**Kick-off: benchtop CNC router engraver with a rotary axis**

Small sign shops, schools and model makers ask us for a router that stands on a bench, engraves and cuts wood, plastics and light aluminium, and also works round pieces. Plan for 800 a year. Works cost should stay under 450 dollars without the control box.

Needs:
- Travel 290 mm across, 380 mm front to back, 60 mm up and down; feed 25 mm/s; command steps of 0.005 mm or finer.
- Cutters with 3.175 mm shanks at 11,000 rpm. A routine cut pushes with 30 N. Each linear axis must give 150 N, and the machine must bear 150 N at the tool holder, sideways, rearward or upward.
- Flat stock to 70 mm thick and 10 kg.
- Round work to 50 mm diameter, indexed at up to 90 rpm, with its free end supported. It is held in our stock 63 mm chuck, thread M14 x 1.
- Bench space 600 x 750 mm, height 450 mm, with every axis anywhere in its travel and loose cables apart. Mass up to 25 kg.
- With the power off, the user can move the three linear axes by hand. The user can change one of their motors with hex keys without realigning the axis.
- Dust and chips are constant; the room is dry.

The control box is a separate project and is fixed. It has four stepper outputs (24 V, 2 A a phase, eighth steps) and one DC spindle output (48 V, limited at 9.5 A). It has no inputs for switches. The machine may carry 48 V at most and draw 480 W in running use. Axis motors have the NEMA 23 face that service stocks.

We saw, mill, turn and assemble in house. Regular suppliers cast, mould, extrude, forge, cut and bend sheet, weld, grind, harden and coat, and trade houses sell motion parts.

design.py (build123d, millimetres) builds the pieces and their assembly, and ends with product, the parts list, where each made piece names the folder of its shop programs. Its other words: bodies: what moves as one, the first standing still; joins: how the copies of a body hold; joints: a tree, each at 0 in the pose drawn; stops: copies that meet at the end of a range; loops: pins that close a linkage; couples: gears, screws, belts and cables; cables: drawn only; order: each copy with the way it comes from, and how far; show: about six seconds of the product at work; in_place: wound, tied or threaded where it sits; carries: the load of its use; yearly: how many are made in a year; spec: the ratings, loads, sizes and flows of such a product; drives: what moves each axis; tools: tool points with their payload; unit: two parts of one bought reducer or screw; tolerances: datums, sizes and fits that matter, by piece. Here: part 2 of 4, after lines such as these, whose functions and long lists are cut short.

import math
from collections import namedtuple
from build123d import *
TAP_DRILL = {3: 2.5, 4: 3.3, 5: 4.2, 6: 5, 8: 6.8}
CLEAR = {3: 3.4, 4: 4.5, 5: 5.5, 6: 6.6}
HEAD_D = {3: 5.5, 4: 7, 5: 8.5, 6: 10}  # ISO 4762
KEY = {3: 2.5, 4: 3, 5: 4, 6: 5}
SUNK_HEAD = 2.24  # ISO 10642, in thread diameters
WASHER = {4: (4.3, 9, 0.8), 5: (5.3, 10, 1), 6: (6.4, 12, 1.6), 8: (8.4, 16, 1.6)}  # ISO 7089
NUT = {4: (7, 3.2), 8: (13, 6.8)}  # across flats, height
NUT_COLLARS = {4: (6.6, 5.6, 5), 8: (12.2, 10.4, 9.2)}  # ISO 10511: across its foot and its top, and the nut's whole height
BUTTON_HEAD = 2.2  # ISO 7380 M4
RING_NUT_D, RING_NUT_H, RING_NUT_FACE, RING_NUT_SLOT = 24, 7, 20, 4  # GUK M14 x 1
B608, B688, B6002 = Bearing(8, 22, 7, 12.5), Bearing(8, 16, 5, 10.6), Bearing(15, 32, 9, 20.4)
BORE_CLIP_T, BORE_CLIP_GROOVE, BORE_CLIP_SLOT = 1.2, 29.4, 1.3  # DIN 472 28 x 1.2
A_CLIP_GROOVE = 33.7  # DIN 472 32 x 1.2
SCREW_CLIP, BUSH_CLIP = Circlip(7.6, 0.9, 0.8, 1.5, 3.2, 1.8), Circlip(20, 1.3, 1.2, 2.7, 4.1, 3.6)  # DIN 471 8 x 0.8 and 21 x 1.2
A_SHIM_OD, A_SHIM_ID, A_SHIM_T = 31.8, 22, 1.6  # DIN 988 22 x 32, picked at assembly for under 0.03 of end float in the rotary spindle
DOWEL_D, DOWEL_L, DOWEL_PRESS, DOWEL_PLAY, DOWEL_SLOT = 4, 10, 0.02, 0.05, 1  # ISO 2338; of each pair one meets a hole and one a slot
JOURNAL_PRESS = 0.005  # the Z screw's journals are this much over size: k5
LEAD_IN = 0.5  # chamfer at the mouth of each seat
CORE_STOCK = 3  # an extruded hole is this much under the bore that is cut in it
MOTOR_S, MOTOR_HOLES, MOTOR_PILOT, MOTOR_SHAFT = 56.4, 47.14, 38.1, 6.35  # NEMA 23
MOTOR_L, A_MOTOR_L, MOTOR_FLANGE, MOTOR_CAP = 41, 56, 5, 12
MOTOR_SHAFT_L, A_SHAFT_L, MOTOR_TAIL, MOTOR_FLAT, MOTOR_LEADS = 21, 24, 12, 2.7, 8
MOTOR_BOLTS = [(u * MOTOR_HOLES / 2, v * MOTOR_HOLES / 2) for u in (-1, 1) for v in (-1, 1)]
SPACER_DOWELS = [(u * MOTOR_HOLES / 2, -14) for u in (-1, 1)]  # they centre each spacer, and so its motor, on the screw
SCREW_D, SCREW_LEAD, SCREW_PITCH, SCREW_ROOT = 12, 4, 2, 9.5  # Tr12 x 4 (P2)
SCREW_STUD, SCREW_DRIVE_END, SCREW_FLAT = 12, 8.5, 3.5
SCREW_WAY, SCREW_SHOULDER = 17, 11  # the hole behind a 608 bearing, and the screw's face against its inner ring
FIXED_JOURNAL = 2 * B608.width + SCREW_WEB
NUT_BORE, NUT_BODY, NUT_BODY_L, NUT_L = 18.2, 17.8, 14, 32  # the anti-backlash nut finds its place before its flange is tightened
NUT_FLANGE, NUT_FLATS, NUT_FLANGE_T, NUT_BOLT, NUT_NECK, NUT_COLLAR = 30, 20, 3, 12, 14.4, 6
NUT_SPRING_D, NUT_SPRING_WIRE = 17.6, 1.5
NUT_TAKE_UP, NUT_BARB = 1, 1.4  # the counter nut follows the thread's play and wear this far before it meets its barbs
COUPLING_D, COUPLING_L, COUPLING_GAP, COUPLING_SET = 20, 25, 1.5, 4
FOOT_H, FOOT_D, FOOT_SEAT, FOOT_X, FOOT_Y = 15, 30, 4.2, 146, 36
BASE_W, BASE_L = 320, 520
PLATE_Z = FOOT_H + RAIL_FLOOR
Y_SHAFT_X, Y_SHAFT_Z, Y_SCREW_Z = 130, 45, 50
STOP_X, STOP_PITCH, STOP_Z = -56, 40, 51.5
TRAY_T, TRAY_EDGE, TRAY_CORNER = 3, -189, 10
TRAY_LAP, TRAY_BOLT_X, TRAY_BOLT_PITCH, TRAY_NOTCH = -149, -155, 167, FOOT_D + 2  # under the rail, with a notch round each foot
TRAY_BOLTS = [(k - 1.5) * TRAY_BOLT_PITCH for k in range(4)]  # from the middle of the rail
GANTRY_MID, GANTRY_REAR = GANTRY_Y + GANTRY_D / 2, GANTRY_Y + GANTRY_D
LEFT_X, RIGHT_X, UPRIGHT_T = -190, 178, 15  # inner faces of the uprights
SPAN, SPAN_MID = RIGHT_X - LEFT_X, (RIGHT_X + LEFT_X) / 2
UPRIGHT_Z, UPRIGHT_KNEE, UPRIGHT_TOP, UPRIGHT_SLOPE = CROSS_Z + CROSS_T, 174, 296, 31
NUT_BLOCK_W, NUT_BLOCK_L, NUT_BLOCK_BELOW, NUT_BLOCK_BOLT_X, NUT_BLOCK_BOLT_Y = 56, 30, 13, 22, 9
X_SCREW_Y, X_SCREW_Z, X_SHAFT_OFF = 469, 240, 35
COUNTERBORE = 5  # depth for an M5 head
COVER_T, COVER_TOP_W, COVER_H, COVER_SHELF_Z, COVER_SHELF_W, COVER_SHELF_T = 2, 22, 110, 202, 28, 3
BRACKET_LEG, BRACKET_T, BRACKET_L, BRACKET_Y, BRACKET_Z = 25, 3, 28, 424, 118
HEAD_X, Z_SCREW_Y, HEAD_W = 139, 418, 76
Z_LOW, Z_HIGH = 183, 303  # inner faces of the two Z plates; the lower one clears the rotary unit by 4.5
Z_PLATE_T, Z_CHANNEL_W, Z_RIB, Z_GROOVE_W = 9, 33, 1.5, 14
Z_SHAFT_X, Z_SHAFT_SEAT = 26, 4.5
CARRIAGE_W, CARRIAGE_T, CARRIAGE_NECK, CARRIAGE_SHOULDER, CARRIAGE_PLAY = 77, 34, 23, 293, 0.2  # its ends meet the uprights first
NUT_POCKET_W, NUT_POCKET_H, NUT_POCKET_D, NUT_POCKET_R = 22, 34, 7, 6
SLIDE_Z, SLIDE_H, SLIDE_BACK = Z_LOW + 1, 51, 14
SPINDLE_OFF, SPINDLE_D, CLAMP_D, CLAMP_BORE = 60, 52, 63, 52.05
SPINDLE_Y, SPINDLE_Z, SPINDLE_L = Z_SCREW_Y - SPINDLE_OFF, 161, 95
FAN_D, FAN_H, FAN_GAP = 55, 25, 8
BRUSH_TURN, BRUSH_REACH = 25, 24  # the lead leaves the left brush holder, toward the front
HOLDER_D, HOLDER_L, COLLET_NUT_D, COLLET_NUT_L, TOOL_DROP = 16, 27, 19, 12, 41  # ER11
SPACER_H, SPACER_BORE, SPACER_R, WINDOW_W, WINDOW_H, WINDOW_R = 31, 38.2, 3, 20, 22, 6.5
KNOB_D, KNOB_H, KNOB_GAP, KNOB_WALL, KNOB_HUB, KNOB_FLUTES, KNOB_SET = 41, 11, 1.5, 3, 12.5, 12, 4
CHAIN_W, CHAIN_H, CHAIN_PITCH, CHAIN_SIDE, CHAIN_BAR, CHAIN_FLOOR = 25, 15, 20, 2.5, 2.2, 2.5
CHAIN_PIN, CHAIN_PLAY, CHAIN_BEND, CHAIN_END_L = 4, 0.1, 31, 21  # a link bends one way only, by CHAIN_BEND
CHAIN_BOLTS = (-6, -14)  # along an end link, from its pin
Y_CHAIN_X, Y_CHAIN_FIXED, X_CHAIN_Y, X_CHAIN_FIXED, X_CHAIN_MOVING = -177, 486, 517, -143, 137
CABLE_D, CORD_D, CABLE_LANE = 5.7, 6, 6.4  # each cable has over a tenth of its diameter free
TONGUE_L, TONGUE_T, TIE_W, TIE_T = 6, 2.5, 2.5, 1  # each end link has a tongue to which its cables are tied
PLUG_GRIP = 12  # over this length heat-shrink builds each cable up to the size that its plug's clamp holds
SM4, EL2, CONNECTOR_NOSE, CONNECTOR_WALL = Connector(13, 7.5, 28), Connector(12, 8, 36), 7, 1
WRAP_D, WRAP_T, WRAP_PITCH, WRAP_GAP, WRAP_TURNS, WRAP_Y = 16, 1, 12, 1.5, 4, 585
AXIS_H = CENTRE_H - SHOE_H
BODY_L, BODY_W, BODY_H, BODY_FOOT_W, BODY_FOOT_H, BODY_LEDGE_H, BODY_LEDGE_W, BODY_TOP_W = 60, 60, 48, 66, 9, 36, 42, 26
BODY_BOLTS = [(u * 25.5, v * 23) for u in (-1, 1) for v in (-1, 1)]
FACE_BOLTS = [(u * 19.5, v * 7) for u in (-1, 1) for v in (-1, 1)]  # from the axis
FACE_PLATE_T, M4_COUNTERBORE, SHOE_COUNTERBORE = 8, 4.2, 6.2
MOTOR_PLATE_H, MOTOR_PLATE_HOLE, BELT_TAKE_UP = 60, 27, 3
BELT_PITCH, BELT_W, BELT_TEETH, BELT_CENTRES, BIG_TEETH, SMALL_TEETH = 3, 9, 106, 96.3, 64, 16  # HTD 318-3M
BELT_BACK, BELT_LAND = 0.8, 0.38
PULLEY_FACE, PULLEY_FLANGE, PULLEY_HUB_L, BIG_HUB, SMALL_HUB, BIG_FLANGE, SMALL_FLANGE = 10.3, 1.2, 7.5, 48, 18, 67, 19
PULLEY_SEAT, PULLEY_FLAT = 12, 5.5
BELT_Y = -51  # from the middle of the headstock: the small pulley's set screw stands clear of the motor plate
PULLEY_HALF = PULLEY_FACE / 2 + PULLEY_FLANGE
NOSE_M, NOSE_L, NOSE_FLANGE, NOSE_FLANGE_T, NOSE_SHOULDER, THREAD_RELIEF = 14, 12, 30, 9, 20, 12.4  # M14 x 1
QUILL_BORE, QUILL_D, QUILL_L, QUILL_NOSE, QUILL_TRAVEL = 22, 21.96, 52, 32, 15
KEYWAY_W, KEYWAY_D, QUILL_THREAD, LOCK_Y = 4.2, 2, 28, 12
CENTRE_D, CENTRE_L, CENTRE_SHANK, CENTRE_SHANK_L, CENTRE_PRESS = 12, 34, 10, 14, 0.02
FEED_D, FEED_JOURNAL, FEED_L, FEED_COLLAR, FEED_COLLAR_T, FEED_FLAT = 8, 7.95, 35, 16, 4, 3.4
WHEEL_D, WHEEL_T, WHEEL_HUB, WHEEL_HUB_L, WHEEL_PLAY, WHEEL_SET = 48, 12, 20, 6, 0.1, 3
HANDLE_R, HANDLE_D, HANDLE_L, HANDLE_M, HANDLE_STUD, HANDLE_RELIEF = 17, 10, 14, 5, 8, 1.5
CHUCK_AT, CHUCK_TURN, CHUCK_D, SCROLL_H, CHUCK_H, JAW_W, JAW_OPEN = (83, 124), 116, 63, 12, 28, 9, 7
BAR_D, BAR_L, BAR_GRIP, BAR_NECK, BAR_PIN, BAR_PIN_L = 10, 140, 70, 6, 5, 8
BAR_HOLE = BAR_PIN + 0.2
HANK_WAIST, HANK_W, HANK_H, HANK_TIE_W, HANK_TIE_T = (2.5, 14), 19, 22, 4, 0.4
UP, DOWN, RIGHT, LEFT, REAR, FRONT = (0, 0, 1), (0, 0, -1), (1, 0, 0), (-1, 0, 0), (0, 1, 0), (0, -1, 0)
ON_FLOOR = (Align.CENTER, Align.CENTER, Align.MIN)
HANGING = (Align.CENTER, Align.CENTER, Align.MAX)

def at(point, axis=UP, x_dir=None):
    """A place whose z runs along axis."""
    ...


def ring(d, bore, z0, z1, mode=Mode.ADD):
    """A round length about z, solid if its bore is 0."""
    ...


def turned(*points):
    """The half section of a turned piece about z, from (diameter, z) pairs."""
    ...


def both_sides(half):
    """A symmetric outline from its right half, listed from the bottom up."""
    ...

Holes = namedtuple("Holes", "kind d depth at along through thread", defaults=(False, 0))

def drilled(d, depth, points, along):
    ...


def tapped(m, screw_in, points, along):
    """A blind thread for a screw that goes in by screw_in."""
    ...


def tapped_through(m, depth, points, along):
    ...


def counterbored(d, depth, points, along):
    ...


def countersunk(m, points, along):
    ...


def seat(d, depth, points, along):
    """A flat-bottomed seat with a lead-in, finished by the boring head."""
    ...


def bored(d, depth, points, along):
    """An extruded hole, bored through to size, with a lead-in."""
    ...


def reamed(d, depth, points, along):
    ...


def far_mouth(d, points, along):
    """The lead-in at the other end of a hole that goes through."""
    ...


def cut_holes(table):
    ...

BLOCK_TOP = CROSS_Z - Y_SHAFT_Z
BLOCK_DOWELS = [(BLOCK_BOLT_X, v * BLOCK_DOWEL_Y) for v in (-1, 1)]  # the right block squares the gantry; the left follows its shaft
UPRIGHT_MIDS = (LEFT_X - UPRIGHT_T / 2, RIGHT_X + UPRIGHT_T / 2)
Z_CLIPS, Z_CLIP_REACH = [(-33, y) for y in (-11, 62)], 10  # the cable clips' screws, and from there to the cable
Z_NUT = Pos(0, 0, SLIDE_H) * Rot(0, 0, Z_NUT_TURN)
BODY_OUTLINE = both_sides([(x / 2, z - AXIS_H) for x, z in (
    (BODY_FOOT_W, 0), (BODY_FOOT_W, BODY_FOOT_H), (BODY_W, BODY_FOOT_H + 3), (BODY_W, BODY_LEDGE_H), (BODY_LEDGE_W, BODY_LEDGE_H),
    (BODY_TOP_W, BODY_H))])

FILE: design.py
BODY_HOLES = [
    drilled(TAP_DRILL[4], BODY_LEDGE_H, [(x, y, -AXIS_H) for x, y in BODY_BOLTS], UP),
    tapped(4, 8.2, [(x, y, -AXIS_H) for x, y in BODY_BOLTS], UP),
    tapped(4, 8.2, [(x, -BODY_L / 2, z) for x, z in FACE_BOLTS], REAR),
]
A_REAR = 1 - BODY_L / 2  # outer face of the rear bearing
A_BEARING_Y = (A_REAR + B6002.width, BODY_L / 2 - B6002.width)  # inner faces, rear and front
HEADSTOCK_GROOVES = (A_BEARING_Y[0] + A_SHIM_T + BORE_CLIP_T, A_BEARING_Y[1] - BORE_CLIP_T)  # inner flank of each circlip groove
HEADSTOCK_HOLES = [*BODY_HOLES, Holes("seat", B6002.d, BODY_L, [(0, -BODY_L / 2, 0)], REAR, True), far_mouth(B6002.d, [(0, BODY_L / 2, 0)], FRONT)]
BODY_WALL = (BODY_W - QUILL_BORE) / 2
TAILSTOCK_HOLES = [
    *BODY_HOLES,
    bored(QUILL_BORE, BODY_L, [(0, -BODY_L / 2, 0)], REAR),
    tapped_through(4, BODY_WALL + 1, [(-BODY_W / 2, 0, 0)], RIGHT),
    tapped_through(5, BODY_WALL + 1, [(BODY_W / 2, LOCK_Y, 0)], LEFT),
]


def body_profile():
    with BuildSketch(Plane.XZ) as profile:
        Polygon(*BODY_OUTLINE, align=None)
        Circle((QUILL_BORE - CORE_STOCK) / 2, mode=Mode.SUBTRACT)
    return profile.sketch


def stock_body(table):
    with BuildPart() as body:
        extrude(body_profile(), amount=BODY_L / 2, both=True)
        cut_holes(table)
    return body.part


def make_headstock():
    """Both bearings slide in one bore: the front one takes the thrust on its circlip, the rear one the pull through a shim"""
    with BuildPart() as body:
        add(stock_body(HEADSTOCK_HOLES))
        with Locations(*[at((0, y, 0), way) for y, way in zip(HEADSTOCK_GROOVES, (FRONT, REAR))]):
            Cylinder(A_CLIP_GROOVE / 2, BORE_CLIP_SLOT, align=ON_FLOOR, mode=Mode.SUBTRACT)
    return body.part


def make_tailstock_body():
    return stock_body(TAILSTOCK_HOLES)


# The two plates lie with their inner face on z = 0 and the axis at the origin.
FACE_PLATE_HOLES = [
    drilled(CLEAR[4], FACE_PLATE_T, [(x, y, FACE_PLATE_T) for x, y in FACE_BOLTS], DOWN),
    counterbored(7.5, M4_COUNTERBORE, [(x, y, FACE_PLATE_T) for x, y in FACE_BOLTS], DOWN),
]
END_PLATE_HOLES = [*FACE_PLATE_HOLES, reamed(FEED_D, FACE_PLATE_T, [(0, 0, FACE_PLATE_T)], DOWN)]
MOTOR_PLATE_ENDS = (-BODY_W / 2, BELT_CENTRES + MOTOR_PLATE_H / 2 + 1)
MOTOR_PLATE_CORNERS = (18, 4)  # at the headstock, at the motor
MOTOR_PLATE_SLOTS = [(BELT_CENTRES, 0, SPACER_BORE), *[(BELT_CENTRES + u, v, CLEAR[4]) for u, v in MOTOR_BOLTS]]  # x, y, width


def motor_plate_outline():
    with BuildSketch() as outline:
        with Locations((sum(MOTOR_PLATE_ENDS) / 2, 0)):
            Rectangle(MOTOR_PLATE_ENDS[1] - MOTOR_PLATE_ENDS[0], MOTOR_PLATE_H)
        fillet(outline.vertices().group_by(Axis.X)[0], MOTOR_PLATE_CORNERS[0])
        fillet(outline.vertices().group_by(Axis.X)[-1], MOTOR_PLATE_CORNERS[1])
    return outline.sketch


def make_motor_plate():
    with BuildPart() as plate:
        extrude(motor_plate_outline(), amount=FACE_PLATE_T)
        with BuildSketch():
            Circle(MOTOR_PLATE_HOLE / 2)
            for x, y, width in MOTOR_PLATE_SLOTS:
                with Locations((x, y)):
                    SlotCenterToCenter(BELT_TAKE_UP, width)  # the motor slides to tighten the belt
        extrude(amount=FACE_PLATE_T, mode=Mode.SUBTRACT)
        cut_holes(FACE_PLATE_HOLES)
    return plate.part


END_PLATE_OUTLINE = both_sides([(BODY_W / 2, 1 - AXIS_H), (BODY_W / 2, BODY_LEDGE_H - AXIS_H), (BODY_TOP_W / 2, BODY_H - AXIS_H)])


def make_tailstock_end_plate():
    with BuildPart() as plate:
        with BuildSketch():
            Polygon(*END_PLATE_OUTLINE, align=None)
        extrude(amount=FACE_PLATE_T)
        cut_holes(END_PLATE_HOLES)
    return plate.part


# Turned pieces of the two units stand along z, with z = 0 in the middle of their body.
SPINDLE_TAIL = BELT_Y - PULLEY_HALF - PULLEY_HUB_L
LOCK_THREAD = (A_REAR - RING_NUT_H - 1, A_REAR + 1)
NOSE_Z = BODY_L / 2 + 1 + NOSE_FLANGE_T
PULLEY_FLAT_L = 9
ROTARY_SPINDLE = [  # diameter, z
    (PULLEY_SEAT - 1, SPINDLE_TAIL), (PULLEY_SEAT, SPINDLE_TAIL + 0.5), (PULLEY_SEAT, LOCK_THREAD[0]), (NOSE_M, LOCK_THREAD[0] + 1),
    (NOSE_M, LOCK_THREAD[1] + 2), (B6002.bore, LOCK_THREAD[1] + 2.5), (B6002.bore, BODY_L / 2), (NOSE_SHOULDER, BODY_L / 2),
    (NOSE_SHOULDER, BODY_L / 2 + 1), (NOSE_FLANGE, BODY_L / 2 + 1),
    (NOSE_FLANGE, NOSE_Z), (THREAD_RELIEF, NOSE_Z), (THREAD_RELIEF, NOSE_Z + 2), (NOSE_M, NOSE_Z + 2),
    (NOSE_M, NOSE_Z + NOSE_L - 0.7), (NOSE_M - 1.4, NOSE_Z + NOSE_L)]
SPINDLE_HOLES = [  # a tommy bar holds the spindle here while the chuck is screwed on or off
    Holes("drill", BAR_HOLE, BAR_PIN_L, [(NOSE_FLANGE / 2, 0, NOSE_Z - NOSE_FLANGE_T / 2)], LEFT)]


def solid_of(outline):
    return turned((0, outline[0][1]), *outline, (0, outline[-1][1]))


def make_rotary_spindle():
    """Its M14 x 1 nose takes the chuck"""
    with BuildPart() as spindle:
        revolve(solid_of(ROTARY_SPINDLE), Axis.Z)
        with Locations((PULLEY_FLAT, 0, SPINDLE_TAIL)):
            Box(PULLEY_SEAT, PULLEY_SEAT, PULLEY_FLAT_L, align=(Align.MIN, Align.CENTER, Align.MIN), mode=Mode.SUBTRACT)
        cut_holes(SPINDLE_HOLES)
    return spindle.part


SLEEVE_D, SLEEVE_BORE, SLEEVE_L = 20, 16, A_BEARING_Y[1] - A_BEARING_Y[0]


def make_bearing_sleeve():
    """The bearing nut draws both inner rings tight on it"""
    with BuildPart() as sleeve:
        ring(SLEEVE_D, SLEEVE_BORE, 0, SLEEVE_L)
    return sleeve.part


QUILL_TAIL = QUILL_NOSE - QUILL_L
QUILL_SOCKET = CENTRE_SHANK_L + 2
QUILL = [(QUILL_D - 1, QUILL_TAIL), (QUILL_D, QUILL_TAIL + 0.5), (QUILL_D, QUILL_NOSE - 0.5), (QUILL_D - 1, QUILL_NOSE)]


def make_quill():
    with BuildPart() as quill:
        revolve(solid_of(QUILL), Axis.Z)
        ring(TAP_DRILL[FEED_D], 0, QUILL_TAIL, QUILL_NOSE, Mode.SUBTRACT)
        ring(FEED_D, 0, QUILL_TAIL, QUILL_TAIL + QUILL_THREAD, Mode.SUBTRACT)
        cut_holes([seat(CENTRE_SHANK, QUILL_SOCKET, [(0, 0, QUILL_NOSE)], DOWN)])
        with BuildSketch(Plane.YZ.offset(KEYWAY_D - QUILL_D / 2)):
            with Locations((0, -QUILL_TRAVEL / 2)):
                SlotCenterToCenter(QUILL_TRAVEL, KEYWAY_W, rotation=90)  # its ends stop the quill
        extrude(amount=-KEYWAY_D, mode=Mode.SUBTRACT)
    return quill.part


CENTRE_TIP = 0.6
CENTRE_CONE = (CENTRE_D - CENTRE_TIP) / 2 / math.tan(math.radians(30))  # a 60 degree centre
CENTRE = [
    (CENTRE_SHANK - 0.8, -CENTRE_SHANK_L), (CENTRE_SHANK + CENTRE_PRESS, 1 - CENTRE_SHANK_L), (CENTRE_SHANK + CENTRE_PRESS, 0),
    (CENTRE_D, 0), (CENTRE_D, CENTRE_L - CENTRE_CONE), (CENTRE_TIP, CENTRE_L)]


def make_centre():
    with BuildPart() as centre:
        revolve(solid_of(CENTRE), Axis.Z)
    return centre.part


WHEEL_Z = -BODY_L / 2 - FACE_PLATE_T - WHEEL_PLAY  # the handwheel's hub face
FEED_TAIL, FEED_COLLAR_Z = WHEEL_Z - WHEEL_HUB_L - WHEEL_T + 1, FEED_COLLAR_T - BODY_L / 2
FEED_TIP, FEED_FLAT_L, FEED_RUN_OUT = FEED_L - BODY_L / 2, 16.5, 3
FEED_SCREW = [
    (FEED_JOURNAL - 1, FEED_TAIL), (FEED_JOURNAL, FEED_TAIL + 0.5), (FEED_JOURNAL, -BODY_L / 2), (FEED_COLLAR, -BODY_L / 2),
    (FEED_COLLAR, FEED_COLLAR_Z),
    (FEED_D, FEED_COLLAR_Z), (FEED_D, FEED_TIP - 0.9), (FEED_D - 1.8, FEED_TIP)]


def make_feed_screw():
    """M8 left-hand: the handwheel feeds the quill out when it is turned clockwise"""
    with BuildPart() as screw:
        revolve(solid_of(FEED_SCREW), Axis.Z)
        with Locations((FEED_FLAT, 0, FEED_TAIL)):
            Box(FEED_D, FEED_D, FEED_FLAT_L, align=(Align.MIN, Align.CENTER, Align.MIN), mode=Mode.SUBTRACT)
    return screw.part


WHEEL_L = WHEEL_HUB_L + WHEEL_T
WHEEL = [
    (WHEEL_HUB, 0), (WHEEL_HUB, WHEEL_HUB_L), (WHEEL_D - 2, WHEEL_HUB_L), (WHEEL_D, WHEEL_HUB_L + 1), (WHEEL_D, WHEEL_L - 1), (WHEEL_D - 2, WHEEL_L)]
WHEEL_HOLES = [
    tapped_through(3, WHEEL_HUB / 2 - FEED_FLAT, [(WHEEL_HUB / 2, 0, WHEEL_SET)], LEFT),
    tapped_through(HANDLE_M, WHEEL_T, [(0, HANDLE_R, WHEEL_L)], DOWN),
]


def make_handwheel():
    with BuildPart() as wheel:
        revolve(solid_of(WHEEL), Axis.Z)
        cut_holes([reamed(FEED_D, WHEEL_L, [(0, 0, 0)], UP), *WHEEL_HOLES])
    return wheel.part


HANDLE = [
    (HANDLE_M - 1.2, -HANDLE_STUD), (HANDLE_M, 0.6 - HANDLE_STUD), (HANDLE_M, -HANDLE_RELIEF), (HANDLE_M - 1.2, -HANDLE_RELIEF), (HANDLE_M - 1.2, 0),
    (HANDLE_D, 0), (HANDLE_D, HANDLE_L - 1), (HANDLE_D - 2, HANDLE_L)]


def make_handle():
    with BuildPart() as handle:
        revolve(solid_of(HANDLE), Axis.Z)
    return handle.part


TOMMY_BAR = [(BAR_D - 2, 0), (BAR_D, 1), (BAR_D, BAR_GRIP), (BAR_NECK, BAR_L - BAR_PIN_L), (BAR_PIN, BAR_L - BAR_PIN_L), (BAR_PIN, BAR_L - 0.5),
    (BAR_PIN - 1, BAR_L)]


def make_tommy_bar():
    """Its pin fits the holes in the chuck's body and scroll and in the rotary spindle; at 48 HRC it bears 100 N on the grip."""
    with BuildPart() as bar:
        revolve(solid_of(TOMMY_BAR), Axis.Z)
    return bar.part


# ================================================================ bought parts
def hex_socket(key, top, depth):
    extrude(Plane.XY.offset(top) * hexagon(key), amount=-depth, mode=Mode.SUBTRACT)


def hexagon(flats):
    with BuildSketch() as section:
        RegularPolygon(flats / 2, 6, major_radius=False)
    return section.sketch


def shank(m, length):
    return [(0, -length), (0.78 * m, -length), (m, 0.11 * m - length)]


def make_cap_screw(m, length):
    with BuildPart() as screw:
        revolve(turned(*shank(m, length), (m, 0), (HEAD_D[m], 0), (HEAD_D[m], 0.9 * m), (0.9 * HEAD_D[m], m), (0, m)), Axis.Z)
        hex_socket(KEY[m], m, 0.55 * m)
    return screw.part


def make_button_screw(length):
    with BuildPart() as screw:
        revolve(turned(*shank(4, length), (4, 0), (7.6, 0), (7.6, 0.35), (6.9, 0.9), (5.3, 1.7), (3.1, BUTTON_HEAD), (0, BUTTON_HEAD)), Axis.Z)
        hex_socket(2.5, BUTTON_HEAD, 1.6)
    return screw.part


def make_pan_screw(length):
    with BuildPart() as screw:
        revolve(turned(*shank(4, length), (4, 0), (8, 0), (8, 1.4), (7, 2.4), (4.9, 3.1), (0, 3.1)), Axis.Z)
        with Locations((0, 0, 3.1)):
            Box(4.4, 1, 1.8, align=HANGING, mode=Mode.SUBTRACT)
            Box(1, 4.4, 1.8, align=HANGING, mode=Mode.SUBTRACT)
    return screw.part


def make_sunk_screw(m, length):
    with BuildPart() as screw:
        revolve(turned(*shank(m, length), (m, (1 - SUNK_HEAD) * m / 2), (SUNK_HEAD * m, 0), (0, 0)), Axis.Z)
        hex_socket(KEY[m] - 1 if m > 3 else 2, 0, 0.44 * m)
    return screw.part


def make_set_screw(m, length):
    with BuildPart() as screw:
        revolve(turned(*shank(m, length), (m, 0), (0, 0)), Axis.Z)
        hex_socket(m / 2, 0, 0.48 * m)
    return screw.part


LOCK_SCREW_L = 20


def make_lock_screw():
    with BuildPart() as screw:
        revolve(turned(*shank(5, LOCK_SCREW_L), (5, 0), (10, 0), (10, 7.5), (20, 7.5), (20, 11), (19, 11.5), (0, 11.5)), Axis.Z)
    return screw.part


def make_washer(m):
    bore, outside, thick = WASHER[m]
    with BuildPart() as washer:
        ring(outside, bore, 0, thick)
    return washer.part


def make_nut(m):
    flats, high = NUT[m]
    edge = 0.06 * flats
    with BuildPart() as nut:
        extrude(hexagon(flats), amount=high)
        revolve(turned((m, 0), (flats, 0), (1.2 * flats, edge), (1.2 * flats, high - edge), (flats, high), (m, high)), Axis.Z, mode=Mode.INTERSECT)
    return nut.part


def make_ring_nut():
    """Self-locking; its narrow face bears on the inner ring alone"""
    with BuildPart() as nut:
        revolve(turned((NOSE_M, 0), (RING_NUT_FACE, 0), (RING_NUT_D, 1), (RING_NUT_D, RING_NUT_H - 2), (RING_NUT_FACE, RING_NUT_H - 2),
            (RING_NUT_FACE - 1, RING_NUT_H), (NOSE_M, RING_NUT_H)), Axis.Z)
        with PolarLocations(RING_NUT_D / 2, 4):
            Box(RING_NUT_SLOT - 1, RING_NUT_SLOT, RING_NUT_H, align=ON_FLOOR, mode=Mode.SUBTRACT)
    return nut.part


def make_lock_nut(m):
    """ISO 10511"""
    (foot, top, whole), high = NUT_COLLARS[m], NUT[m][1]
    with BuildPart() as nut:
        add(make_nut(m))
        revolve(turned((m, high), (foot, high), (foot, whole - (foot - top) / 2), (top, whole), (m, whole)), Axis.Z)  # collar round the nylon ring
    return nut.part


def ball_track(b, play=0):
    """The room that the balls sweep."""
    with Locations((0, 0, b.width / 2)):
        Torus((b.d + b.bore) / 4, 0.28 * (b.d - b.bore) / 2 + play, mode=Mode.SUBTRACT if play else Mode.ADD)


def make_inner_ring(b):
    with BuildPart() as inner:
        ring(b.inner, b.bore, 0, b.width)
        ball_track(b, 0.12)
    return inner.part


def make_outer_ring(b):
    """With its balls and two shields, which lie a little inside the faces."""
    rim, gap, sunk = b.d - (b.inner - b.bore), b.inner + 0.3, b.width / 12
    with BuildPart() as outer:
        revolve(turned((gap, sunk), (rim, sunk), (rim, 0), (b.d, 0), (b.d, b.width), (rim, b.width), (rim, b.width - sunk),
            (gap, b.width - sunk)), Axis.Z)
        ball_track(b)
    return outer.part


def make_ball_bush(b):
    with BuildPart() as bush:
        Cylinder(b.d / 2, b.length, align=ON_FLOOR)
        chamfer(bush.edges().filter_by(GeomType.CIRCLE), LEAD_IN)
        for z in ((b.length - b.span) / 2, (b.length + b.span) / 2 - b.groove):
            ring(b.d + 1, b.d - 1, z, z + b.groove, Mode.SUBTRACT)
        for z in (0, b.length - 0.8):  # the wipers lie inside the sleeve
            ring(0.6 * b.d + 0.4 * b.bore, 0, z, z + 0.8, Mode.SUBTRACT)
        ring(b.bore + 0.04, 0, 0, b.length, Mode.SUBTRACT)
    return bush.part


def make_bore_circlip(groove):
    lug = 3.5 - groove / 2
    with BuildPart() as clip:
        with BuildSketch():
            Circle(groove / 2)
            with Locations((0, -0.6)):
                Circle(groove / 2 - 2.3, mode=Mode.SUBTRACT)
            with Locations((-4.7, lug), (4.7, lug)):
                Circle(2.3)
                Circle(1, mode=Mode.SUBTRACT)
            Rectangle(5.4, groove, align=(Align.CENTER, Align.MAX), mode=Mode.SUBTRACT)
        extrude(amount=BORE_CLIP_T)
    return clip.part


def make_shaft_circlip(c):
    with BuildPart() as clip:
        with BuildSketch():
            with Locations((0, 0.2 * c.width)):
                Circle(c.groove / 2 + 0.8 * c.width)
            with Locations(*[(s * (c.gap / 2 + 0.4 * c.lug), 0.4 - (c.groove + c.lug) / 2) for s in (-1, 1)]):
                RectangleRounded(0.8 * c.lug, c.lug, 0.6)
                Circle(c.lug / 5, mode=Mode.SUBTRACT)
            Circle(c.groove / 2, mode=Mode.SUBTRACT)
            Rectangle(c.gap, c.groove, align=(Align.CENTER, Align.MAX), mode=Mode.SUBTRACT)
        extrude(amount=c.t)
    return clip.part


def make_shim(d, bore, t):
    with BuildPart() as shim:
        ring(d, bore, 0, t)
    return shim.part


def make_dowel():
    with BuildPart() as dowel:
        Cylinder(DOWEL_D / 2, DOWEL_L, align=ON_FLOOR)
        chamfer(dowel.edges().filter_by(GeomType.CIRCLE), 0.1 * DOWEL_D)
    return dowel.part


def make_rubber_foot():
    with BuildPart() as foot:
        revolve(turned((5.3, 0), (5.3, -FOOT_SEAT), (11, -FOOT_SEAT), (11, -FOOT_H), (FOOT_D - 5, -FOOT_H), (FOOT_D, 0)), Axis.Z)
        fillet(foot.edges().group_by(Axis.Z)[0].sort_by(SortBy.LENGTH)[-1], 1.5)
    return foot.part


def make_stepper_case(length):
    """The flange's face lies on z = 0; the leads leave at +y."""
    with BuildPart() as case:
        with BuildSketch():
            RectangleRounded(MOTOR_S, MOTOR_S, SPACER_R)
            with Locations(*MOTOR_BOLTS):
                Circle(2.55, mode=Mode.SUBTRACT)
        extrude(amount=-MOTOR_FLANGE)
        for top, tall, side in ((MOTOR_FLANGE, 4, MOTOR_S), (MOTOR_FLANGE + 4, length - MOTOR_FLANGE - 4 - MOTOR_CAP, MOTOR_S - 0.8),
            (length - MOTOR_CAP, MOTOR_CAP, MOTOR_S)):
            with BuildSketch(Plane.XY.offset(-top)) as section:  # front cap, laminations, rear cap
                Rectangle(side, side)
                with GridLocations(MOTOR_S + 2, MOTOR_S + 2, 2, 2):
                    RectangleRounded(20.8, 20.8, 4.8, mode=Mode.SUBTRACT)  # room for the screw heads
                chamfer([v for v in section.vertices() if max(abs(v.X), abs(v.Y)) > side / 2 - 0.01], 1.5)
            extrude(amount=-tall)
        ring(MOTOR_PILOT, 0, 0, 1.6)
        ring(MOTOR_SHAFT + 0.2, 0, -length, 1.6, Mode.SUBTRACT)
        with Locations((0, MOTOR_S / 2, MOTOR_CAP / 2 - length)):
            Box(9, 4, 7)  # lead grommet
    return case.part


def make_stepper_leads(length):
    with BuildPart() as leads:
        with Locations(at((0, MOTOR_S / 2 + 2, MOTOR_CAP / 2 - length), REAR)):
            Cylinder(CABLE_D / 2 + 0.3, MOTOR_LEADS - 2, align=ON_FLOOR)
    return leads.part


def make_stepper_shaft(length, nose, tail):
    """Its flats look toward -x."""
    with BuildPart() as shaft:
        with Locations((0, 0, -length - tail)):
            Cylinder(MOTOR_SHAFT / 2, length + tail + nose, align=ON_FLOOR)
        chamfer(shaft.edges().filter_by(GeomType.CIRCLE), 0.35)
        with Locations((-MOTOR_FLAT, 0, nose)):
            Box(2, MOTOR_SHAFT, 18, align=(Align.MAX, Align.CENTER, Align.MAX), mode=Mode.SUBTRACT)
        if tail:
            with Locations((-MOTOR_FLAT, 0, -length - KNOB_GAP)):
                Box(2, MOTOR_SHAFT, tail, align=(Align.MAX, Align.CENTER, Align.MAX), mode=Mode.SUBTRACT)
    return shaft.part


COUPLING_SETS = ((COUPLING_SET, SCREW_FLAT), (COUPLING_L - COUPLING_SET, MOTOR_FLAT))  # z, and the flat that each screw bears on


def make_coupling():
    with BuildPart() as coupling:
        Cylinder(COUPLING_D / 2, COUPLING_L, align=ON_FLOOR)
        chamfer(coupling.edges().filter_by(GeomType.CIRCLE), LEAD_IN)
        ring(MOTOR_SHAFT + 0.02, 0, 0, COUPLING_L, Mode.SUBTRACT)
        ring(B608.bore + 0.02, 0, 0, COUPLING_L / 2 + 3.5, Mode.SUBTRACT)
        for k in range(4):  # slits that let it flex
            with Locations(Location((0, 0, COUPLING_L / 2 + 2 * k - 3), (0, 0, 90 * k))):
                with Locations((0, -3)):
                    Box(COUPLING_D, COUPLING_D, 0.6, align=(Align.CENTER, Align.MIN, Align.CENTER), mode=Mode.SUBTRACT)
        cut_holes([tapped_through(4, COUPLING_D / 2, [(COUPLING_D / 2, 0, z) for z, _ in COUPLING_SETS], LEFT)])
    return coupling.part


def drive_end():
    return [(B608.bore, SCREW_DRIVE_END - 0.5), (B608.bore - 1, SCREW_DRIVE_END), (0, SCREW_DRIVE_END)]


def drive_flat():
    with Locations((SCREW_FLAT, 0, COUPLING_GAP)):
        Box(2, B608.bore, SCREW_DRIVE_END, align=(Align.MIN, Align.CENTER, Align.MIN), mode=Mode.SUBTRACT)


def make_lead_screw(span):
    j, tip, fixed = B608.bore, -span - SCREW_STUD, FIXED_JOURNAL - span
    with BuildPart() as screw:
        revolve(turned(
            (0, tip), (j - 1.6, tip), (j, tip + 0.8), (j, fixed), (SCREW_SHOULDER, fixed), (SCREW_D, fixed + LEAD_IN),
            (SCREW_D, -B608.width - LEAD_IN), (SCREW_SHOULDER, -B608.width), (j, -B608.width),
            (j, 0), (SCREW_CLIP.groove, 0), (SCREW_CLIP.groove, SCREW_CLIP.slot), (j, SCREW_CLIP.slot), *drive_end()), Axis.Z)
        drive_flat()
    return screw.part


Z_FACE = Z_HIGH + Z_PLATE_T
Z_THREAD = (Z_LOW + 1.5 - Z_FACE, Z_HIGH - 1.5 - Z_FACE)


def make_z_lead_screw():
    """Its shoulders bear on both bearings, so that it takes thrust both ways; its thread shows between the two Z shafts."""
    j, low, high = B688.bore + JOURNAL_PRESS, Z_LOW - Z_FACE, Z_HIGH - Z_FACE
    crests = []
    for k in range(int((Z_THREAD[1] - Z_THREAD[0]) / SCREW_PITCH)):
        z = Z_THREAD[0] + k * SCREW_PITCH
        crests += [(SCREW_ROOT, z + 0.3), (SCREW_D, z + 0.63), (SCREW_D, z + 1.37), (SCREW_ROOT, z + 1.7)]
    with BuildPart() as screw:
        revolve(turned((0, low - B688.width), (j - 1, low - B688.width), (j, low - B688.width + 0.5), (j, low), (SCREW_ROOT, low), *crests,
            (SCREW_ROOT, high), (j, high), (j, high + B688.width), (B608.bore, high + B688.width), *drive_end()), Axis.Z)
        drive_flat()
    return screw.part


def dogs(z0, z1, turn, outside=NUT_NECK, wide=86, mode=Mode.ADD):
    """Two of the four fingers that key the two halves of a nut together."""
    for a in (turn, turn + 180):
        finger = Rot(0, 0, a - wide / 2) * turned((SCREW_D, z0), (outside, z0), (outside, z1), (SCREW_D, z1))
        revolve(finger, Axis.Z, wide, mode=mode)


def make_lead_nut():
    barbs = -NUT_L - NUT_TAKE_UP
    with BuildPart() as nut:
        with BuildSketch():
            Circle(NUT_FLANGE / 2)
            Rectangle(NUT_FLANGE, NUT_FLATS, mode=Mode.INTERSECT)
            Circle(SCREW_D / 2, mode=Mode.SUBTRACT)
            with GridLocations(2 * NUT_BOLT, 1, 2, 1):
                Circle(CLEAR[3] / 2, mode=Mode.SUBTRACT)
        extrude(amount=NUT_FLANGE_T)
        ring(NUT_BODY, SCREW_D, -NUT_BODY_L, 0)
        dogs(barbs - NUT_BARB, -NUT_BODY_L, 0)
        dogs(barbs - NUT_BARB, barbs, 0, NUT_NECK + 1.6)  # barbs keep the counter nut on
    return nut.part


def make_counter_nut():
    with BuildPart() as nut:
        ring(NUT_SPRING_D, SCREW_D, -NUT_L, NUT_COLLAR - NUT_L)
        dogs(-NUT_L, NUT_COLLAR - NUT_L, 0, NUT_NECK + 0.1, 88, Mode.SUBTRACT)
        dogs(NUT_COLLAR - NUT_L, -NUT_BODY_L - 2, 90)
    return nut.part


def make_nut_spring():
    """2.5 active turns, 25 long when free: it presses the two halves apart with 64 N, over a 30 N cut and the 15 N of the Z slide together."""
    with BuildPart() as spring:
        ring(NUT_SPRING_D, NUT_SPRING_D - 2 * NUT_SPRING_WIRE, NUT_COLLAR - NUT_L, -NUT_BODY_L)
    return spring.part


def make_spindle_motor():
    """z = 0 is the lower end of its can."""
    with BuildPart() as motor:
        revolve(turned(
            (8.2, -3), (26, -3), (28, 0), (SPINDLE_D - 5, 0), (SPINDLE_D, 2.5), (SPINDLE_D, SPINDLE_L - 3), (SPINDLE_D - 1, SPINDLE_L - 3),
            (SPINDLE_D - 1, SPINDLE_L - 2.4),
            (SPINDLE_D, SPINDLE_L - 2.4), (SPINDLE_D, SPINDLE_L - 0.5), (SPINDLE_D - 1, SPINDLE_L), (30, SPINDLE_L), (30, SPINDLE_L + 6),
            (8.2, SPINDLE_L + 6)), Axis.Z)
        with Locations((0, 0, SPINDLE_L)):
            with PolarLocations(BRUSH_REACH, 2, BRUSH_TURN):
                Box(8, 9, 6, align=(Align.MAX, Align.CENTER, Align.MIN))  # brush holders
            with PolarLocations(21, 2, -50):
                Cylinder(2.7, 2.5, align=ON_FLOOR)  # heads of the tie screws
    return motor.part


HOLDER_END = -36
COLLET = [(8, 0.2 - TOOL_DROP), (11.5, 3.2 - TOOL_DROP), (11.5, HOLDER_END - 0.2), (11, HOLDER_END), (7.3, 18.2 - TOOL_DROP)]  # ER11
SPINDLE_TIP = SPINDLE_L + FAN_GAP + FAN_H

def make_spindle_shaft():
    with BuildPart() as shaft:
        revolve(turned(
            (0, -20), (7.3, -20), *COLLET[:2:-1], (14, HOLDER_END), (14, -HOLDER_L), (HOLDER_D, -HOLDER_L), (HOLDER_D, -4), (8, -4),
            (8, SPINDLE_TIP - 0.5), (7, SPINDLE_TIP), (0, SPINDLE_TIP)), Axis.Z)
        with Locations((0, 0, 5 - HOLDER_L)):
            with PolarLocations(HOLDER_D / 2 + 0.5, 2, 90):
                Box(4, HOLDER_D, 6, mode=Mode.SUBTRACT)  # spanner flats
    return shaft.part


def make_spindle_fan():
    with BuildPart() as fan:
        revolve(turned((FAN_D - 3, 0), (FAN_D, 0), (FAN_D, FAN_H - 3), (FAN_D - 2, FAN_H - 1), (FAN_D - 6, FAN_H), (40, FAN_H), (40, FAN_H - 2),
            (FAN_D - 3, FAN_H - 4)), Axis.Z)
        ring(16, 8, 0, FAN_H - 3)
        with Locations((0, 0, 2)):
            with PolarLocations(FAN_D / 4 + 3, 8):
                Box(FAN_D / 2 - 8, 1.5, FAN_H - 7, align=ON_FLOOR)
    return fan.part


def make_collet():
    with BuildPart() as collet:
        revolve(turned((3.175, COLLET[0][1]), *COLLET, (3.175, COLLET[-1][1])), Axis.Z)
        with Locations((0, 0, -TOOL_DROP)):
            with PolarLocations(4, 3):
                Box(8, 0.3, 15, align=ON_FLOOR, mode=Mode.SUBTRACT)
    return collet.part


def make_collet_nut():
    top = COLLET_NUT_L - TOOL_DROP
    with BuildPart() as nut:
        revolve(turned((8, -TOOL_DROP), (COLLET_NUT_D - 3, -TOOL_DROP), (COLLET_NUT_D, 1.5 - TOOL_DROP), (COLLET_NUT_D, top), (14, top),
            (14, COLLET[1][1]), COLLET[1], COLLET[0]), Axis.Z)
        with Locations((0, 0, -TOOL_DROP)):
            with PolarLocations(10.5, 6):
                Box(4, COLLET_NUT_D, 7, align=ON_FLOOR, mode=Mode.SUBTRACT)  # 17 across the flats
    return nut.part


def chain_path(bends):
    """Place of each link, and of the last pin, from the angles at the pins."""
    places, place = [], Pos(0, 0, CHAIN_H / 2)
    for bend in bends:
        places.append(place * Rot(0, -bend, 0))
        place = places[-1] * Pos(CHAIN_PITCH, 0, 0)
    return [*places, place]


def chain_bends(chain, moved=0):
    """The angle at each pin of a chain that lies along +x, rolls round its bend and runs back to its moving end."""
    def bends(start, length):
        return [chain.turn / length * max(0, min(k + 1, start + length) - max(k, start)) for k in range(chain.links)]

    def miss(*guess):
        heading, end = 0, complex(-chain.reach - moved, -chain.rise)
        for bend in bends(*guess):
            heading += math.radians(bend)
            end += CHAIN_PITCH * complex(math.cos(heading), math.sin(heading))
        return end

    length, step = chain.turn / CHAIN_BEND, 1e-5
    start = (chain.links + (chain.reach + moved) / CHAIN_PITCH - length + 1) / 2
    for _ in range(20):
        off = miss(start, length)
        a, b = ((miss(*guess) - off).conjugate() / step for guess in ((start + step, length), (start, length + step)))
        start, length = start + (b * off).imag / (a * b.conjugate()).imag, length - (a * off).imag / (a * b.conjugate()).imag
    return bends(start, length)


CHAIN_INSIDE, CHAIN_CHEEK = CHAIN_W / 2 - CHAIN_SIDE, (CHAIN_SIDE - CHAIN_PLAY) / 2
CHAIN_NOTCH = CHAIN_H / 2 + 2 * CHAIN_PLAY  # room round a pin for the next link's cheek


def chain_cheeks(pin, to, eye):
    """Both side plates from a pin, round at that end: the outer pair has eyes, the inner pair has studs."""
    inside = CHAIN_W / 2 - CHAIN_CHEEK if eye else CHAIN_INSIDE
    with BuildSketch() as cheek:
        with Locations((pin, 0)):
            Circle(CHAIN_H / 2)
        with Locations(((pin + to) / 2, 0)):
            Rectangle(abs(to - pin), CHAIN_H)
        if eye:
            with Locations((pin, 0)):
                Circle((CHAIN_PIN + CHAIN_PLAY) / 2, mode=Mode.SUBTRACT)
    for offset in (inside, -inside - CHAIN_CHEEK):
        extrude(Plane.XZ.offset(offset) * cheek.sketch, amount=CHAIN_CHEEK)
    if not eye:
        with Locations(at((pin, inside, 0), REAR), at((pin, -inside, 0), FRONT)):
            Cylinder(CHAIN_PIN / 2, CHAIN_SIDE - CHAIN_PLAY, align=ON_FLOOR)


def chain_walls(x0, x1):
    with Locations(*[((x0 + x1) / 2, s * (CHAIN_W - CHAIN_SIDE) / 2, 0) for s in (-1, 1)]):
        Box(x1 - x0, CHAIN_SIDE, CHAIN_H)


def make_chain_link():
    with BuildPart() as link:
        chain_walls(CHAIN_NOTCH, CHAIN_PITCH - CHAIN_NOTCH)
        chain_cheeks(0, CHAIN_PITCH / 2, True)
        chain_cheeks(CHAIN_PITCH, CHAIN_PITCH / 2, False)
        with Locations(*[(CHAIN_PITCH / 2, 0, s * (CHAIN_H - CHAIN_BAR) / 2) for s in (-1, 1)]):
            Box(CHAIN_PITCH / 2 + 1, 2 * CHAIN_INSIDE - 2 * CHAIN_PLAY, CHAIN_BAR)  # cross bars
            Box(CHAIN_PITCH - 2 * CHAIN_NOTCH, CHAIN_W, CHAIN_BAR)
    return link.part


CHAIN_SCREW_MOUTHS = [(u, 0, CHAIN_FLOOR - CHAIN_H / 2) for u in CHAIN_BOLTS]
BUNDLE_W, TIE_X = 2 * CABLE_LANE + CABLE_D, -CHAIN_END_L - TIE_W


def make_chain_end(eye):
    with BuildPart() as end:
        chain_walls(-CHAIN_END_L, -CHAIN_NOTCH)
        chain_cheeks(0, -CHAIN_END_L, eye)
        with Locations((-CHAIN_END_L, 0, -CHAIN_H / 2)):
            Box(CHAIN_END_L - 2.4, 2 * CHAIN_INSIDE - 2 * CHAIN_PLAY, CHAIN_FLOOR, align=(Align.MIN, Align.CENTER, Align.MIN))
            Box(CHAIN_END_L - CHAIN_NOTCH, CHAIN_W, CHAIN_FLOOR, align=(Align.MIN, Align.CENTER, Align.MIN))
        with Locations((-CHAIN_END_L, 0, -CABLE_D / 2)):
            Box(3, CHAIN_W, (CHAIN_H - CABLE_D) / 2, align=(Align.MIN, Align.CENTER, Align.MAX))
            Box(TONGUE_L, BUNDLE_W - CABLE_D, TONGUE_T, align=(Align.MAX, Align.CENTER, Align.MAX))
            with Locations((-TONGUE_L, 0)):
                Box(1.5, BUNDLE_W, TONGUE_T, align=(Align.MIN, Align.CENTER, Align.MAX))  # keeps the tie on
        cut_holes([drilled(CLEAR[3], CHAIN_FLOOR, CHAIN_SCREW_MOUTHS, DOWN), countersunk(3, CHAIN_SCREW_MOUTHS, DOWN)])
    return end.part


def make_cable_tie():
    """Closed round a tongue and its cables, which run along x, with its tail cut off"""
    with BuildPart() as tie:
        with BuildSketch(Plane.YZ), Locations((0, -TONGUE_T / 2)):
            RectangleRounded(BUNDLE_W + 2 * TIE_T, CABLE_D + TONGUE_T + 2 * TIE_T, CABLE_D / 2 + TIE_T)
            RectangleRounded(BUNDLE_W, CABLE_D + TONGUE_T, CABLE_D / 2, mode=Mode.SUBTRACT)
        extrude(amount=TIE_W / 2, both=True)
        with Locations((0, 0, CABLE_D / 2)):
            Box(TIE_W + 2, 4.5, 3.5, align=ON_FLOOR)  # ratchet head
    return tie.part


CLIP_T, CLIP_W = 1.2, 9


def make_cable_clip():
    """The cable runs along y, Z_CLIP_REACH to the left of the screw."""
    with BuildPart() as clip:
        with BuildSketch(Plane.XZ):
            with Locations((-Z_CLIP_REACH, CABLE_D / 2 + CLIP_T)):
                Circle(CABLE_D / 2 + CLIP_T)
            with Locations((-Z_CLIP_REACH, 0)):
                Rectangle(Z_CLIP_REACH, 2 * CLIP_T, align=Align.MIN)
            with Locations((-Z_CLIP_REACH, CABLE_D / 2 + CLIP_T)):
                Circle(CABLE_D / 2, mode=Mode.SUBTRACT)
        extrude(amount=CLIP_W / 2, both=True)
        Cylinder(CLIP_W / 2, 2 * CLIP_T, align=ON_FLOOR)
        ring(CLEAR[4], 0, 0, 2 * CLIP_T, Mode.SUBTRACT)
    return clip.part


def make_plug(p):
    """GX16 or GX20: the cable comes in at z = 0."""
    collar, mouth = p.length - 13, p.length - 3.5
    with BuildPart() as plug:
        revolve(turned((0, 0), (p.body - 6, 0), (p.body - 6, 8), (p.body, 12), (p.body, collar), (p.ring, collar), (p.ring, mouth), (p.sleeve, mouth),
            (p.sleeve, p.length), (0, p.length)), Axis.Z)
        with Locations((0, 0, 1)):
            Box(p.body - 1, 6, 6, align=ON_FLOOR)  # cable clamp
        ring(p.clamp, 0, 0, PLUG_GRIP, Mode.SUBTRACT)
        with Locations((0, 0, p.length)):
            with PolarLocations(p.circle / 2, p.poles, 45):
                Cylinder(p.circle / 10, 7, align=HANGING, mode=Mode.SUBTRACT)
            with Locations((0, p.sleeve / 2)):
                Cylinder(1, 3.5, align=HANGING, mode=Mode.SUBTRACT)  # keyway
    return plug.part


def make_heat_shrink(p):
    """Shrunk on the end of a cable, where the plug's clamp grips it"""
    with BuildPart() as sleeve:
        ring(p.clamp, CABLE_D, 0, PLUG_GRIP)
    return sleeve.part


def make_connector_plug(c):
    """The motor's half; the lead comes in along z, and the two halves meet at z = 0."""
    with BuildPart() as plug:
        Box(c.w, c.h, c.length / 2, align=HANGING)
        Box(c.w - 2 * CONNECTOR_WALL - 0.1, c.h - 2 * CONNECTOR_WALL - 0.1, CONNECTOR_NOSE, align=ON_FLOOR)
        with BuildSketch(Plane.YZ), Locations((c.h / 2, 0)):
            Polygon((0, -5), (1.2, -5), (1.2, -9), (2.2, -9), (2.2, 6), (1.2, 6), (0.1, 4), (1.2, 4), (1.2, -3), (0, -3), align=None)  # latch
        extrude(amount=2, both=True)
    return plug.part


def make_connector_socket(c):
    """The cable's half."""
    with BuildPart() as socket:
        Box(c.w, c.h, c.length / 2, align=ON_FLOOR)
        Box(c.w - 2 * CONNECTOR_WALL, c.h - 2 * CONNECTOR_WALL, CONNECTOR_NOSE, align=ON_FLOOR, mode=Mode.SUBTRACT)
        with BuildSketch(Plane.YZ), Locations((c.h / 2, 0)):
            Polygon((0, 1.5), (1, 3), (1, 3.9), (0, 3.9), align=None)  # the latch's catch
        extrude(amount=2, both=True)
    return socket.part


def make_spiral_wrap():
    middle = (WRAP_D - WRAP_T) / 2
    with BuildPart() as wrap:
        with BuildLine() as path:
            Helix(WRAP_PITCH, WRAP_TURNS * WRAP_PITCH, middle)
        with BuildSketch(Plane.XZ), Locations((middle, 0)):
            Rectangle(WRAP_T, WRAP_PITCH - WRAP_GAP, align=(Align.CENTER, Align.MIN))
        sweep(path=path.line, is_frenet=True)
    return wrap.part


def pitch_radius(teeth):
    return teeth * BELT_PITCH / (2 * math.pi)


PULLEY_SET_Z = PULLEY_HALF + PULLEY_HUB_L / 2


def make_pulley(teeth, hub, flange, bore):
    """HTD 3M: the belt's middle lies on z = 0, the hub above it."""
    tip = pitch_radius(teeth) - BELT_LAND
    with BuildPart() as pulley:
        with BuildSketch():
            Circle(tip)
            with PolarLocations(tip, teeth, 90):
                SlotOverall(2.56, 2, mode=Mode.SUBTRACT)
        extrude(amount=PULLEY_HALF, both=True)
        for z in (-PULLEY_HALF, PULLEY_FACE / 2):
            ring(flange, 0, z, z + PULLEY_FLANGE)
        ring(round(2 * tip - 3), 0, -PULLEY_HALF - 0.5, PULLEY_HALF + 0.5)  # the flanges are staked on these shoulders
        ring(hub, 0, PULLEY_HALF, PULLEY_HALF + PULLEY_HUB_L)
        ring(bore + 0.02, 0, -PULLEY_HALF - 0.5, PULLEY_HALF + PULLEY_HUB_L, Mode.SUBTRACT)
        cut_holes([tapped_through(4, hub / 2, [(hub / 2, 0, PULLEY_SET_Z)], LEFT)])
    return pulley.part


def make_belt():
    big, small = pitch_radius(BIG_TEETH), pitch_radius(SMALL_TEETH)
    lean = math.asin((big - small) / BELT_CENTRES)
    wrap, run, tail = big * (math.pi / 2 + lean), BELT_CENTRES * math.cos(lean), small * (math.pi / 2 - lean)

    def point(s, h):
        """s along the upper half from the far side of the large pulley, h outside the pitch line."""
        if s < wrap + run:
            a, along = math.pi - min(s, wrap) / big, max(s - wrap, 0)
            return ((big + h) * math.cos(a) + along * math.cos(lean), (big + h) * math.sin(a) - along * math.sin(lean))
        a = math.pi / 2 - lean - (s - wrap - run) / small
        return (BELT_CENTRES + (small + h) * math.cos(a), (small + h) * math.sin(a))

    half, step = wrap + run + tail, 2 * (wrap + run + tail) / BELT_TEETH
    tooth = [(-0.95, 0), (-0.75, 0.6), (-0.35, 1.1), (0.35, 1.1), (0.75, 0.6), (0.95, 0)]
    upper = [point(k * step + u, -BELT_LAND - depth) for k in range(BELT_TEETH // 2 + 1) for u, depth in tooth if 0 < k * step + u < half]
    with BuildPart() as belt:
        with BuildSketch():
            with BuildLine():
                ThreePointArc(point(0, BELT_BACK), point(wrap / 2, BELT_BACK), point(wrap, BELT_BACK))
                Line(point(wrap, BELT_BACK), point(wrap + run, BELT_BACK))
                ThreePointArc(point(wrap + run, BELT_BACK), point(half - tail / 2, BELT_BACK), point(half, BELT_BACK))
                mirror(about=Plane.XZ)
            make_face()
            Polygon(*[(x, -y) for x, y in upper], *upper[::-1], align=None, mode=Mode.SUBTRACT)
        extrude(amount=BELT_W / 2, both=True)
    return belt.part


T_NUT_L, T_NUT_W, T_NUT_T, T_NUT_RIB = 22, 13.5, 6.4, 1.2


def make_t_nut():
    """Its shoulders bear under the slot's lips, on z = 0."""
    with BuildPart() as nut:
        with BuildSketch(Plane.XZ):
            Polygon(*both_sides([(T_NUT_W / 2 - 2.4, -T_NUT_T), (T_NUT_W / 2, -4), (T_NUT_W / 2, 0), (3.9, 0), (3.9, T_NUT_RIB)]), align=None)
        extrude(amount=T_NUT_L / 2, both=True)
        ring(6, 0, -T_NUT_T, T_NUT_RIB, Mode.SUBTRACT)
    return nut.part


JAW_DEPTH = 8


def make_chuck_body():
    with BuildPart() as body:
        revolve(turned((NOSE_M, 0), (36, 0), (36, SCROLL_H), (CHUCK_D, SCROLL_H), (CHUCK_D, CHUCK_H - 1), (CHUCK_D - 2, CHUCK_H),
            (NOSE_M, CHUCK_H)), Axis.Z)
        with Locations((0, 0, CHUCK_H)):
            with PolarLocations(CHUCK_D / 4 + 1, 3):
                Box(CHUCK_D / 2, JAW_W + 0.3, JAW_DEPTH, align=HANGING, mode=Mode.SUBTRACT)
            with PolarLocations(19, 3, 60):
                Cylinder(4.5, 3, align=HANGING, mode=Mode.SUBTRACT)
                Cylinder(4, 3, align=HANGING)  # heads of its three screws
                Box(1, 8, 1, align=HANGING, mode=Mode.SUBTRACT)
        tommy_holes((SCROLL_H + CHUCK_H) / 2, 60)
    return body.part


def tommy_holes(z, turn):
    ways = [Vector(1, 0, 0).rotate(Axis.Z, turn + 120 * k) for k in range(3)]
    cut_holes([counterbored(BAR_HOLE, BAR_PIN_L + 1, [way * (CHUCK_D / 2 + 1) + Vector(0, 0, z)], -way) for way in ways])


def make_chuck_scroll():
    with BuildPart() as scroll:
        revolve(turned((36.05, 0.3), (CHUCK_D - 1, 0.3), (CHUCK_D + 1, 1.3), (CHUCK_D + 1, SCROLL_H - 1), (CHUCK_D - 1, SCROLL_H),
            (36.05, SCROLL_H)), Axis.Z)
        with PolarLocations(CHUCK_D / 2 + 0.7, 48):
            Box(1, 1, SCROLL_H, rotation=(0, 0, 45), align=ON_FLOOR, mode=Mode.SUBTRACT)  # knurl
        tommy_holes(SCROLL_H / 2, 0)
    return scroll.part


def make_chuck_jaw(outside=False):
    """Its steps fall outward; those of an outside jaw rise, to grip thick work."""
    tip, step, rise = JAW_OPEN, 8.5, 5
    with BuildPart() as jaw:
        with BuildSketch(Plane.XZ):
            Polygon((tip, -JAW_DEPTH), (tip + 3 * step, -JAW_DEPTH),
                *[(tip + (3 - k - d) * step, (3 - k if outside else k + 1) * rise) for k in range(3) for d in (0, 1)], align=None)
        extrude(amount=JAW_W / 2, both=True)
        chamfer(jaw.edges().filter_by(Axis.Z).group_by(Axis.X)[0], 3)
    return jaw.part


MAINS_W, MAINS_H, MAINS_L, CORD_H, SOCKET_W, SOCKET_H = 24, 20, 40, 7, 16, 23


def cord_end(w, h, front, rear):
    """The moulded grip of a plug that lies on z = 0; its cord leaves at +y."""
    with BuildPart() as grip:
        for y, wide, high in ((front, w, h), (rear, 0.8 * w, 2 * CORD_H)):
            with BuildSketch(Plane.XZ.offset(-y)):
                with Locations((0, high / 2)):
                    RectangleRounded(wide, high, 3)
        loft()
        with Locations(at((0, rear, CORD_H), REAR)):
            Cone(5.5, 4, MAINS_L / 2 - rear, align=ON_FLOOR)
        with BuildSketch(Plane.XZ.offset(-front)):
            with Locations((0, h / 2)):
                RectangleRounded(w, h, 3)
        extrude(amount=front + MAINS_L / 2)
    return grip.part


def make_mains_plug():
    return cord_end(MAINS_W, MAINS_H, -8, 9)


def make_mains_pins():
    """NEMA 5-15P"""
    with BuildPart() as pins:
        with Locations(at((0, -MAINS_L / 2, MAINS_H / 2), FRONT, RIGHT)):
            with Locations((-6.35, 4), (6.35, 4)):
                Box(1.5, 6.3, 16, align=ON_FLOOR)
            with Locations((0, -6.5)):
                Cylinder(2.4, 20, align=ON_FLOOR)
    return pins.part


def make_mains_connector():
    """IEC 60320 C13, lying on its side"""
    with BuildPart() as socket:
        add(cord_end(SOCKET_W, SOCKET_H, 0, 11))
        with Locations(at((0, -MAINS_L / 2, SOCKET_H / 2), FRONT, UP)):
            with Locations((-7, 2), (0, -2), (7, 2)):
                Box(2.2, 5, 14, align=HANGING, mode=Mode.SUBTRACT)
    return socket.part


def make_twist_tie():
    """Round the waist of the cord's hank, with its twisted end to the right."""
    with BuildPart() as tie:
        with BuildSketch(Plane.XZ), Locations((0, HANK_H / 2)):
            with Locations((HANK_W / 2, 0)):
                Rectangle(HANK_W, 2 * HANK_TIE_T)
            RectangleRounded(HANK_W, HANK_H, CORD_D / 2 + HANK_TIE_T)
            RectangleRounded(HANK_W - 2 * HANK_TIE_T, HANK_H - 2 * HANK_TIE_T, CORD_D / 2, mode=Mode.SUBTRACT)
        extrude(amount=HANK_TIE_W / 2, both=True)
    return tie.part


# ================================================================ places
FRONT_PLATE, REAR_PLATE = Pos(0, 0, PLATE_Z), Pos(0, BASE_L, PLATE_Z) * Rot(0, 0, 180)
RAILS = [Pos(BASE_W / 2, BASE_L / 2, PLATE_Z), Pos(-BASE_W / 2, BASE_L / 2, PLATE_Z) * Rot(0, 0, 180)]
FEET = [(u * FOOT_X, y) for u in (-1, 1) for y in (FOOT_Y, BASE_L - FOOT_Y)]
TRAY_SCREWS = [at((TRAY_BOLT_X, BASE_L / 2 + y, FOOT_H - TRAY_T), DOWN) for y in TRAY_BOLTS]
BLOCKS = [Pos(s * Y_SHAFT_X, GANTRY_MID, Y_SHAFT_Z) for s in (-1, 1)]
LEFT_FACE, RIGHT_FACE = LEFT_X - UPRIGHT_T, RIGHT_X + UPRIGHT_T
CARRIAGE = Pos(HEAD_X, X_SCREW_Y, X_SCREW_Z)
Z_TOP, Z_BOTTOM = Pos(HEAD_X, Z_SCREW_Y, Z_HIGH), Pos(HEAD_X, Z_SCREW_Y, Z_LOW) * Rot(0, 180, 0)
SLIDE, SPINDLE = Pos(HEAD_X, Z_SCREW_Y, SLIDE_Z), Pos(HEAD_X, SPINDLE_Y, SPINDLE_Z)
COVER, BRACKET = Pos(SPAN_MID, GANTRY_REAR, UPRIGHT_TOP), Pos(LEFT_X, BRACKET_Y, BRACKET_Z)
X_CHAIN, Y_CHAIN = Pos(X_CHAIN_FIXED, X_CHAIN_Y, COVER_SHELF_Z), Pos(Y_CHAIN_X, Y_CHAIN_FIXED, FOOT_H) * Rot(0, 0, -90)

# The three drives, in the order X, Y, Z: the frame's face under each spacer, with z toward the motor.
DRIVES = [at((LEFT_FACE, X_SCREW_Y, X_SCREW_Z), LEFT, UP), at((0, BASE_L, Y_SCREW_Z), REAR, LEFT), Pos(HEAD_X, Z_SCREW_Y, Z_FACE)]
MOTORS = [drive * Pos(0, 0, SPACER_H) * Rot(0, 180, 0) for drive in DRIVES]
KNOBS = [drive * Pos(0, 0, SPACER_H + MOTOR_L + KNOB_GAP) for drive in DRIVES]
IDLE_ENDS = [at((RIGHT_FACE, X_SCREW_Y, X_SCREW_Z), RIGHT, UP), at((0, 0, Y_SCREW_Z), FRONT, RIGHT)]
SCREW_BEARINGS = [  # X at the motor and outside, Y likewise, then the inner ones of X and Y
    *[face * Pos(0, 0, -B608.width) for face in (DRIVES[0], IDLE_ENDS[0], DRIVES[1], IDLE_ENDS[1])],
    *[face * Pos(0, 0, -FIXED_JOURNAL) for face in IDLE_ENDS]]
Z_BEARINGS = [Z_BOTTOM, Z_TOP]
Z_BUSH_TOPS = [SLIDE * Pos(s * Z_SHAFT_X, 0, SLIDE_H) * Rot(0, 0, turn) for s, turn in ((-1, 180), (1, 0))]
DOWELS = [  # their middles: under the X, Y and Z spacers, under the uprights, and on the right bearing block
    *[drive * Pos(u, v) for drive in DRIVES for u, v in SPACER_DOWELS],
    *[Pos(x, GANTRY_MID, UPRIGHT_Z) for x in UPRIGHT_MIDS], *[BLOCKS[1] * Pos(x, y, BLOCK_TOP) for x, y in BLOCK_DOWELS]]
NUTS = [CARRIAGE * at((NUT_POCKET_D - CARRIAGE_W / 2, 0, 0), LEFT, UP), at((0, GANTRY_MID + NUT_BLOCK_L / 2, Y_SCREW_Z), REAR, RIGHT), SLIDE * Z_NUT]
SHAFT_ENDS = [  # under the washers of the M6 screws: Y front, Y rear, X left, X right, stop block
    *[at((s * Y_SHAFT_X, y, Y_SHAFT_Z), way) for y, way in ((0, FRONT), (BASE_L, REAR)) for s in (-1, 1)],
    *[at((x, X_SCREW_Y, X_SCREW_Z + s * X_SHAFT_OFF), way) for x, way in ((LEFT_FACE, LEFT), (RIGHT_FACE, RIGHT)) for s in (-1, 1)],
    *[at((STOP_X + s * STOP_PITCH / 2, 0, STOP_Z), FRONT) for s in (-1, 1)]]
UPRIGHT_SUNK = [(LEFT_FACE + COUNTERBORE, LEFT), (RIGHT_FACE - COUNTERBORE, RIGHT)]
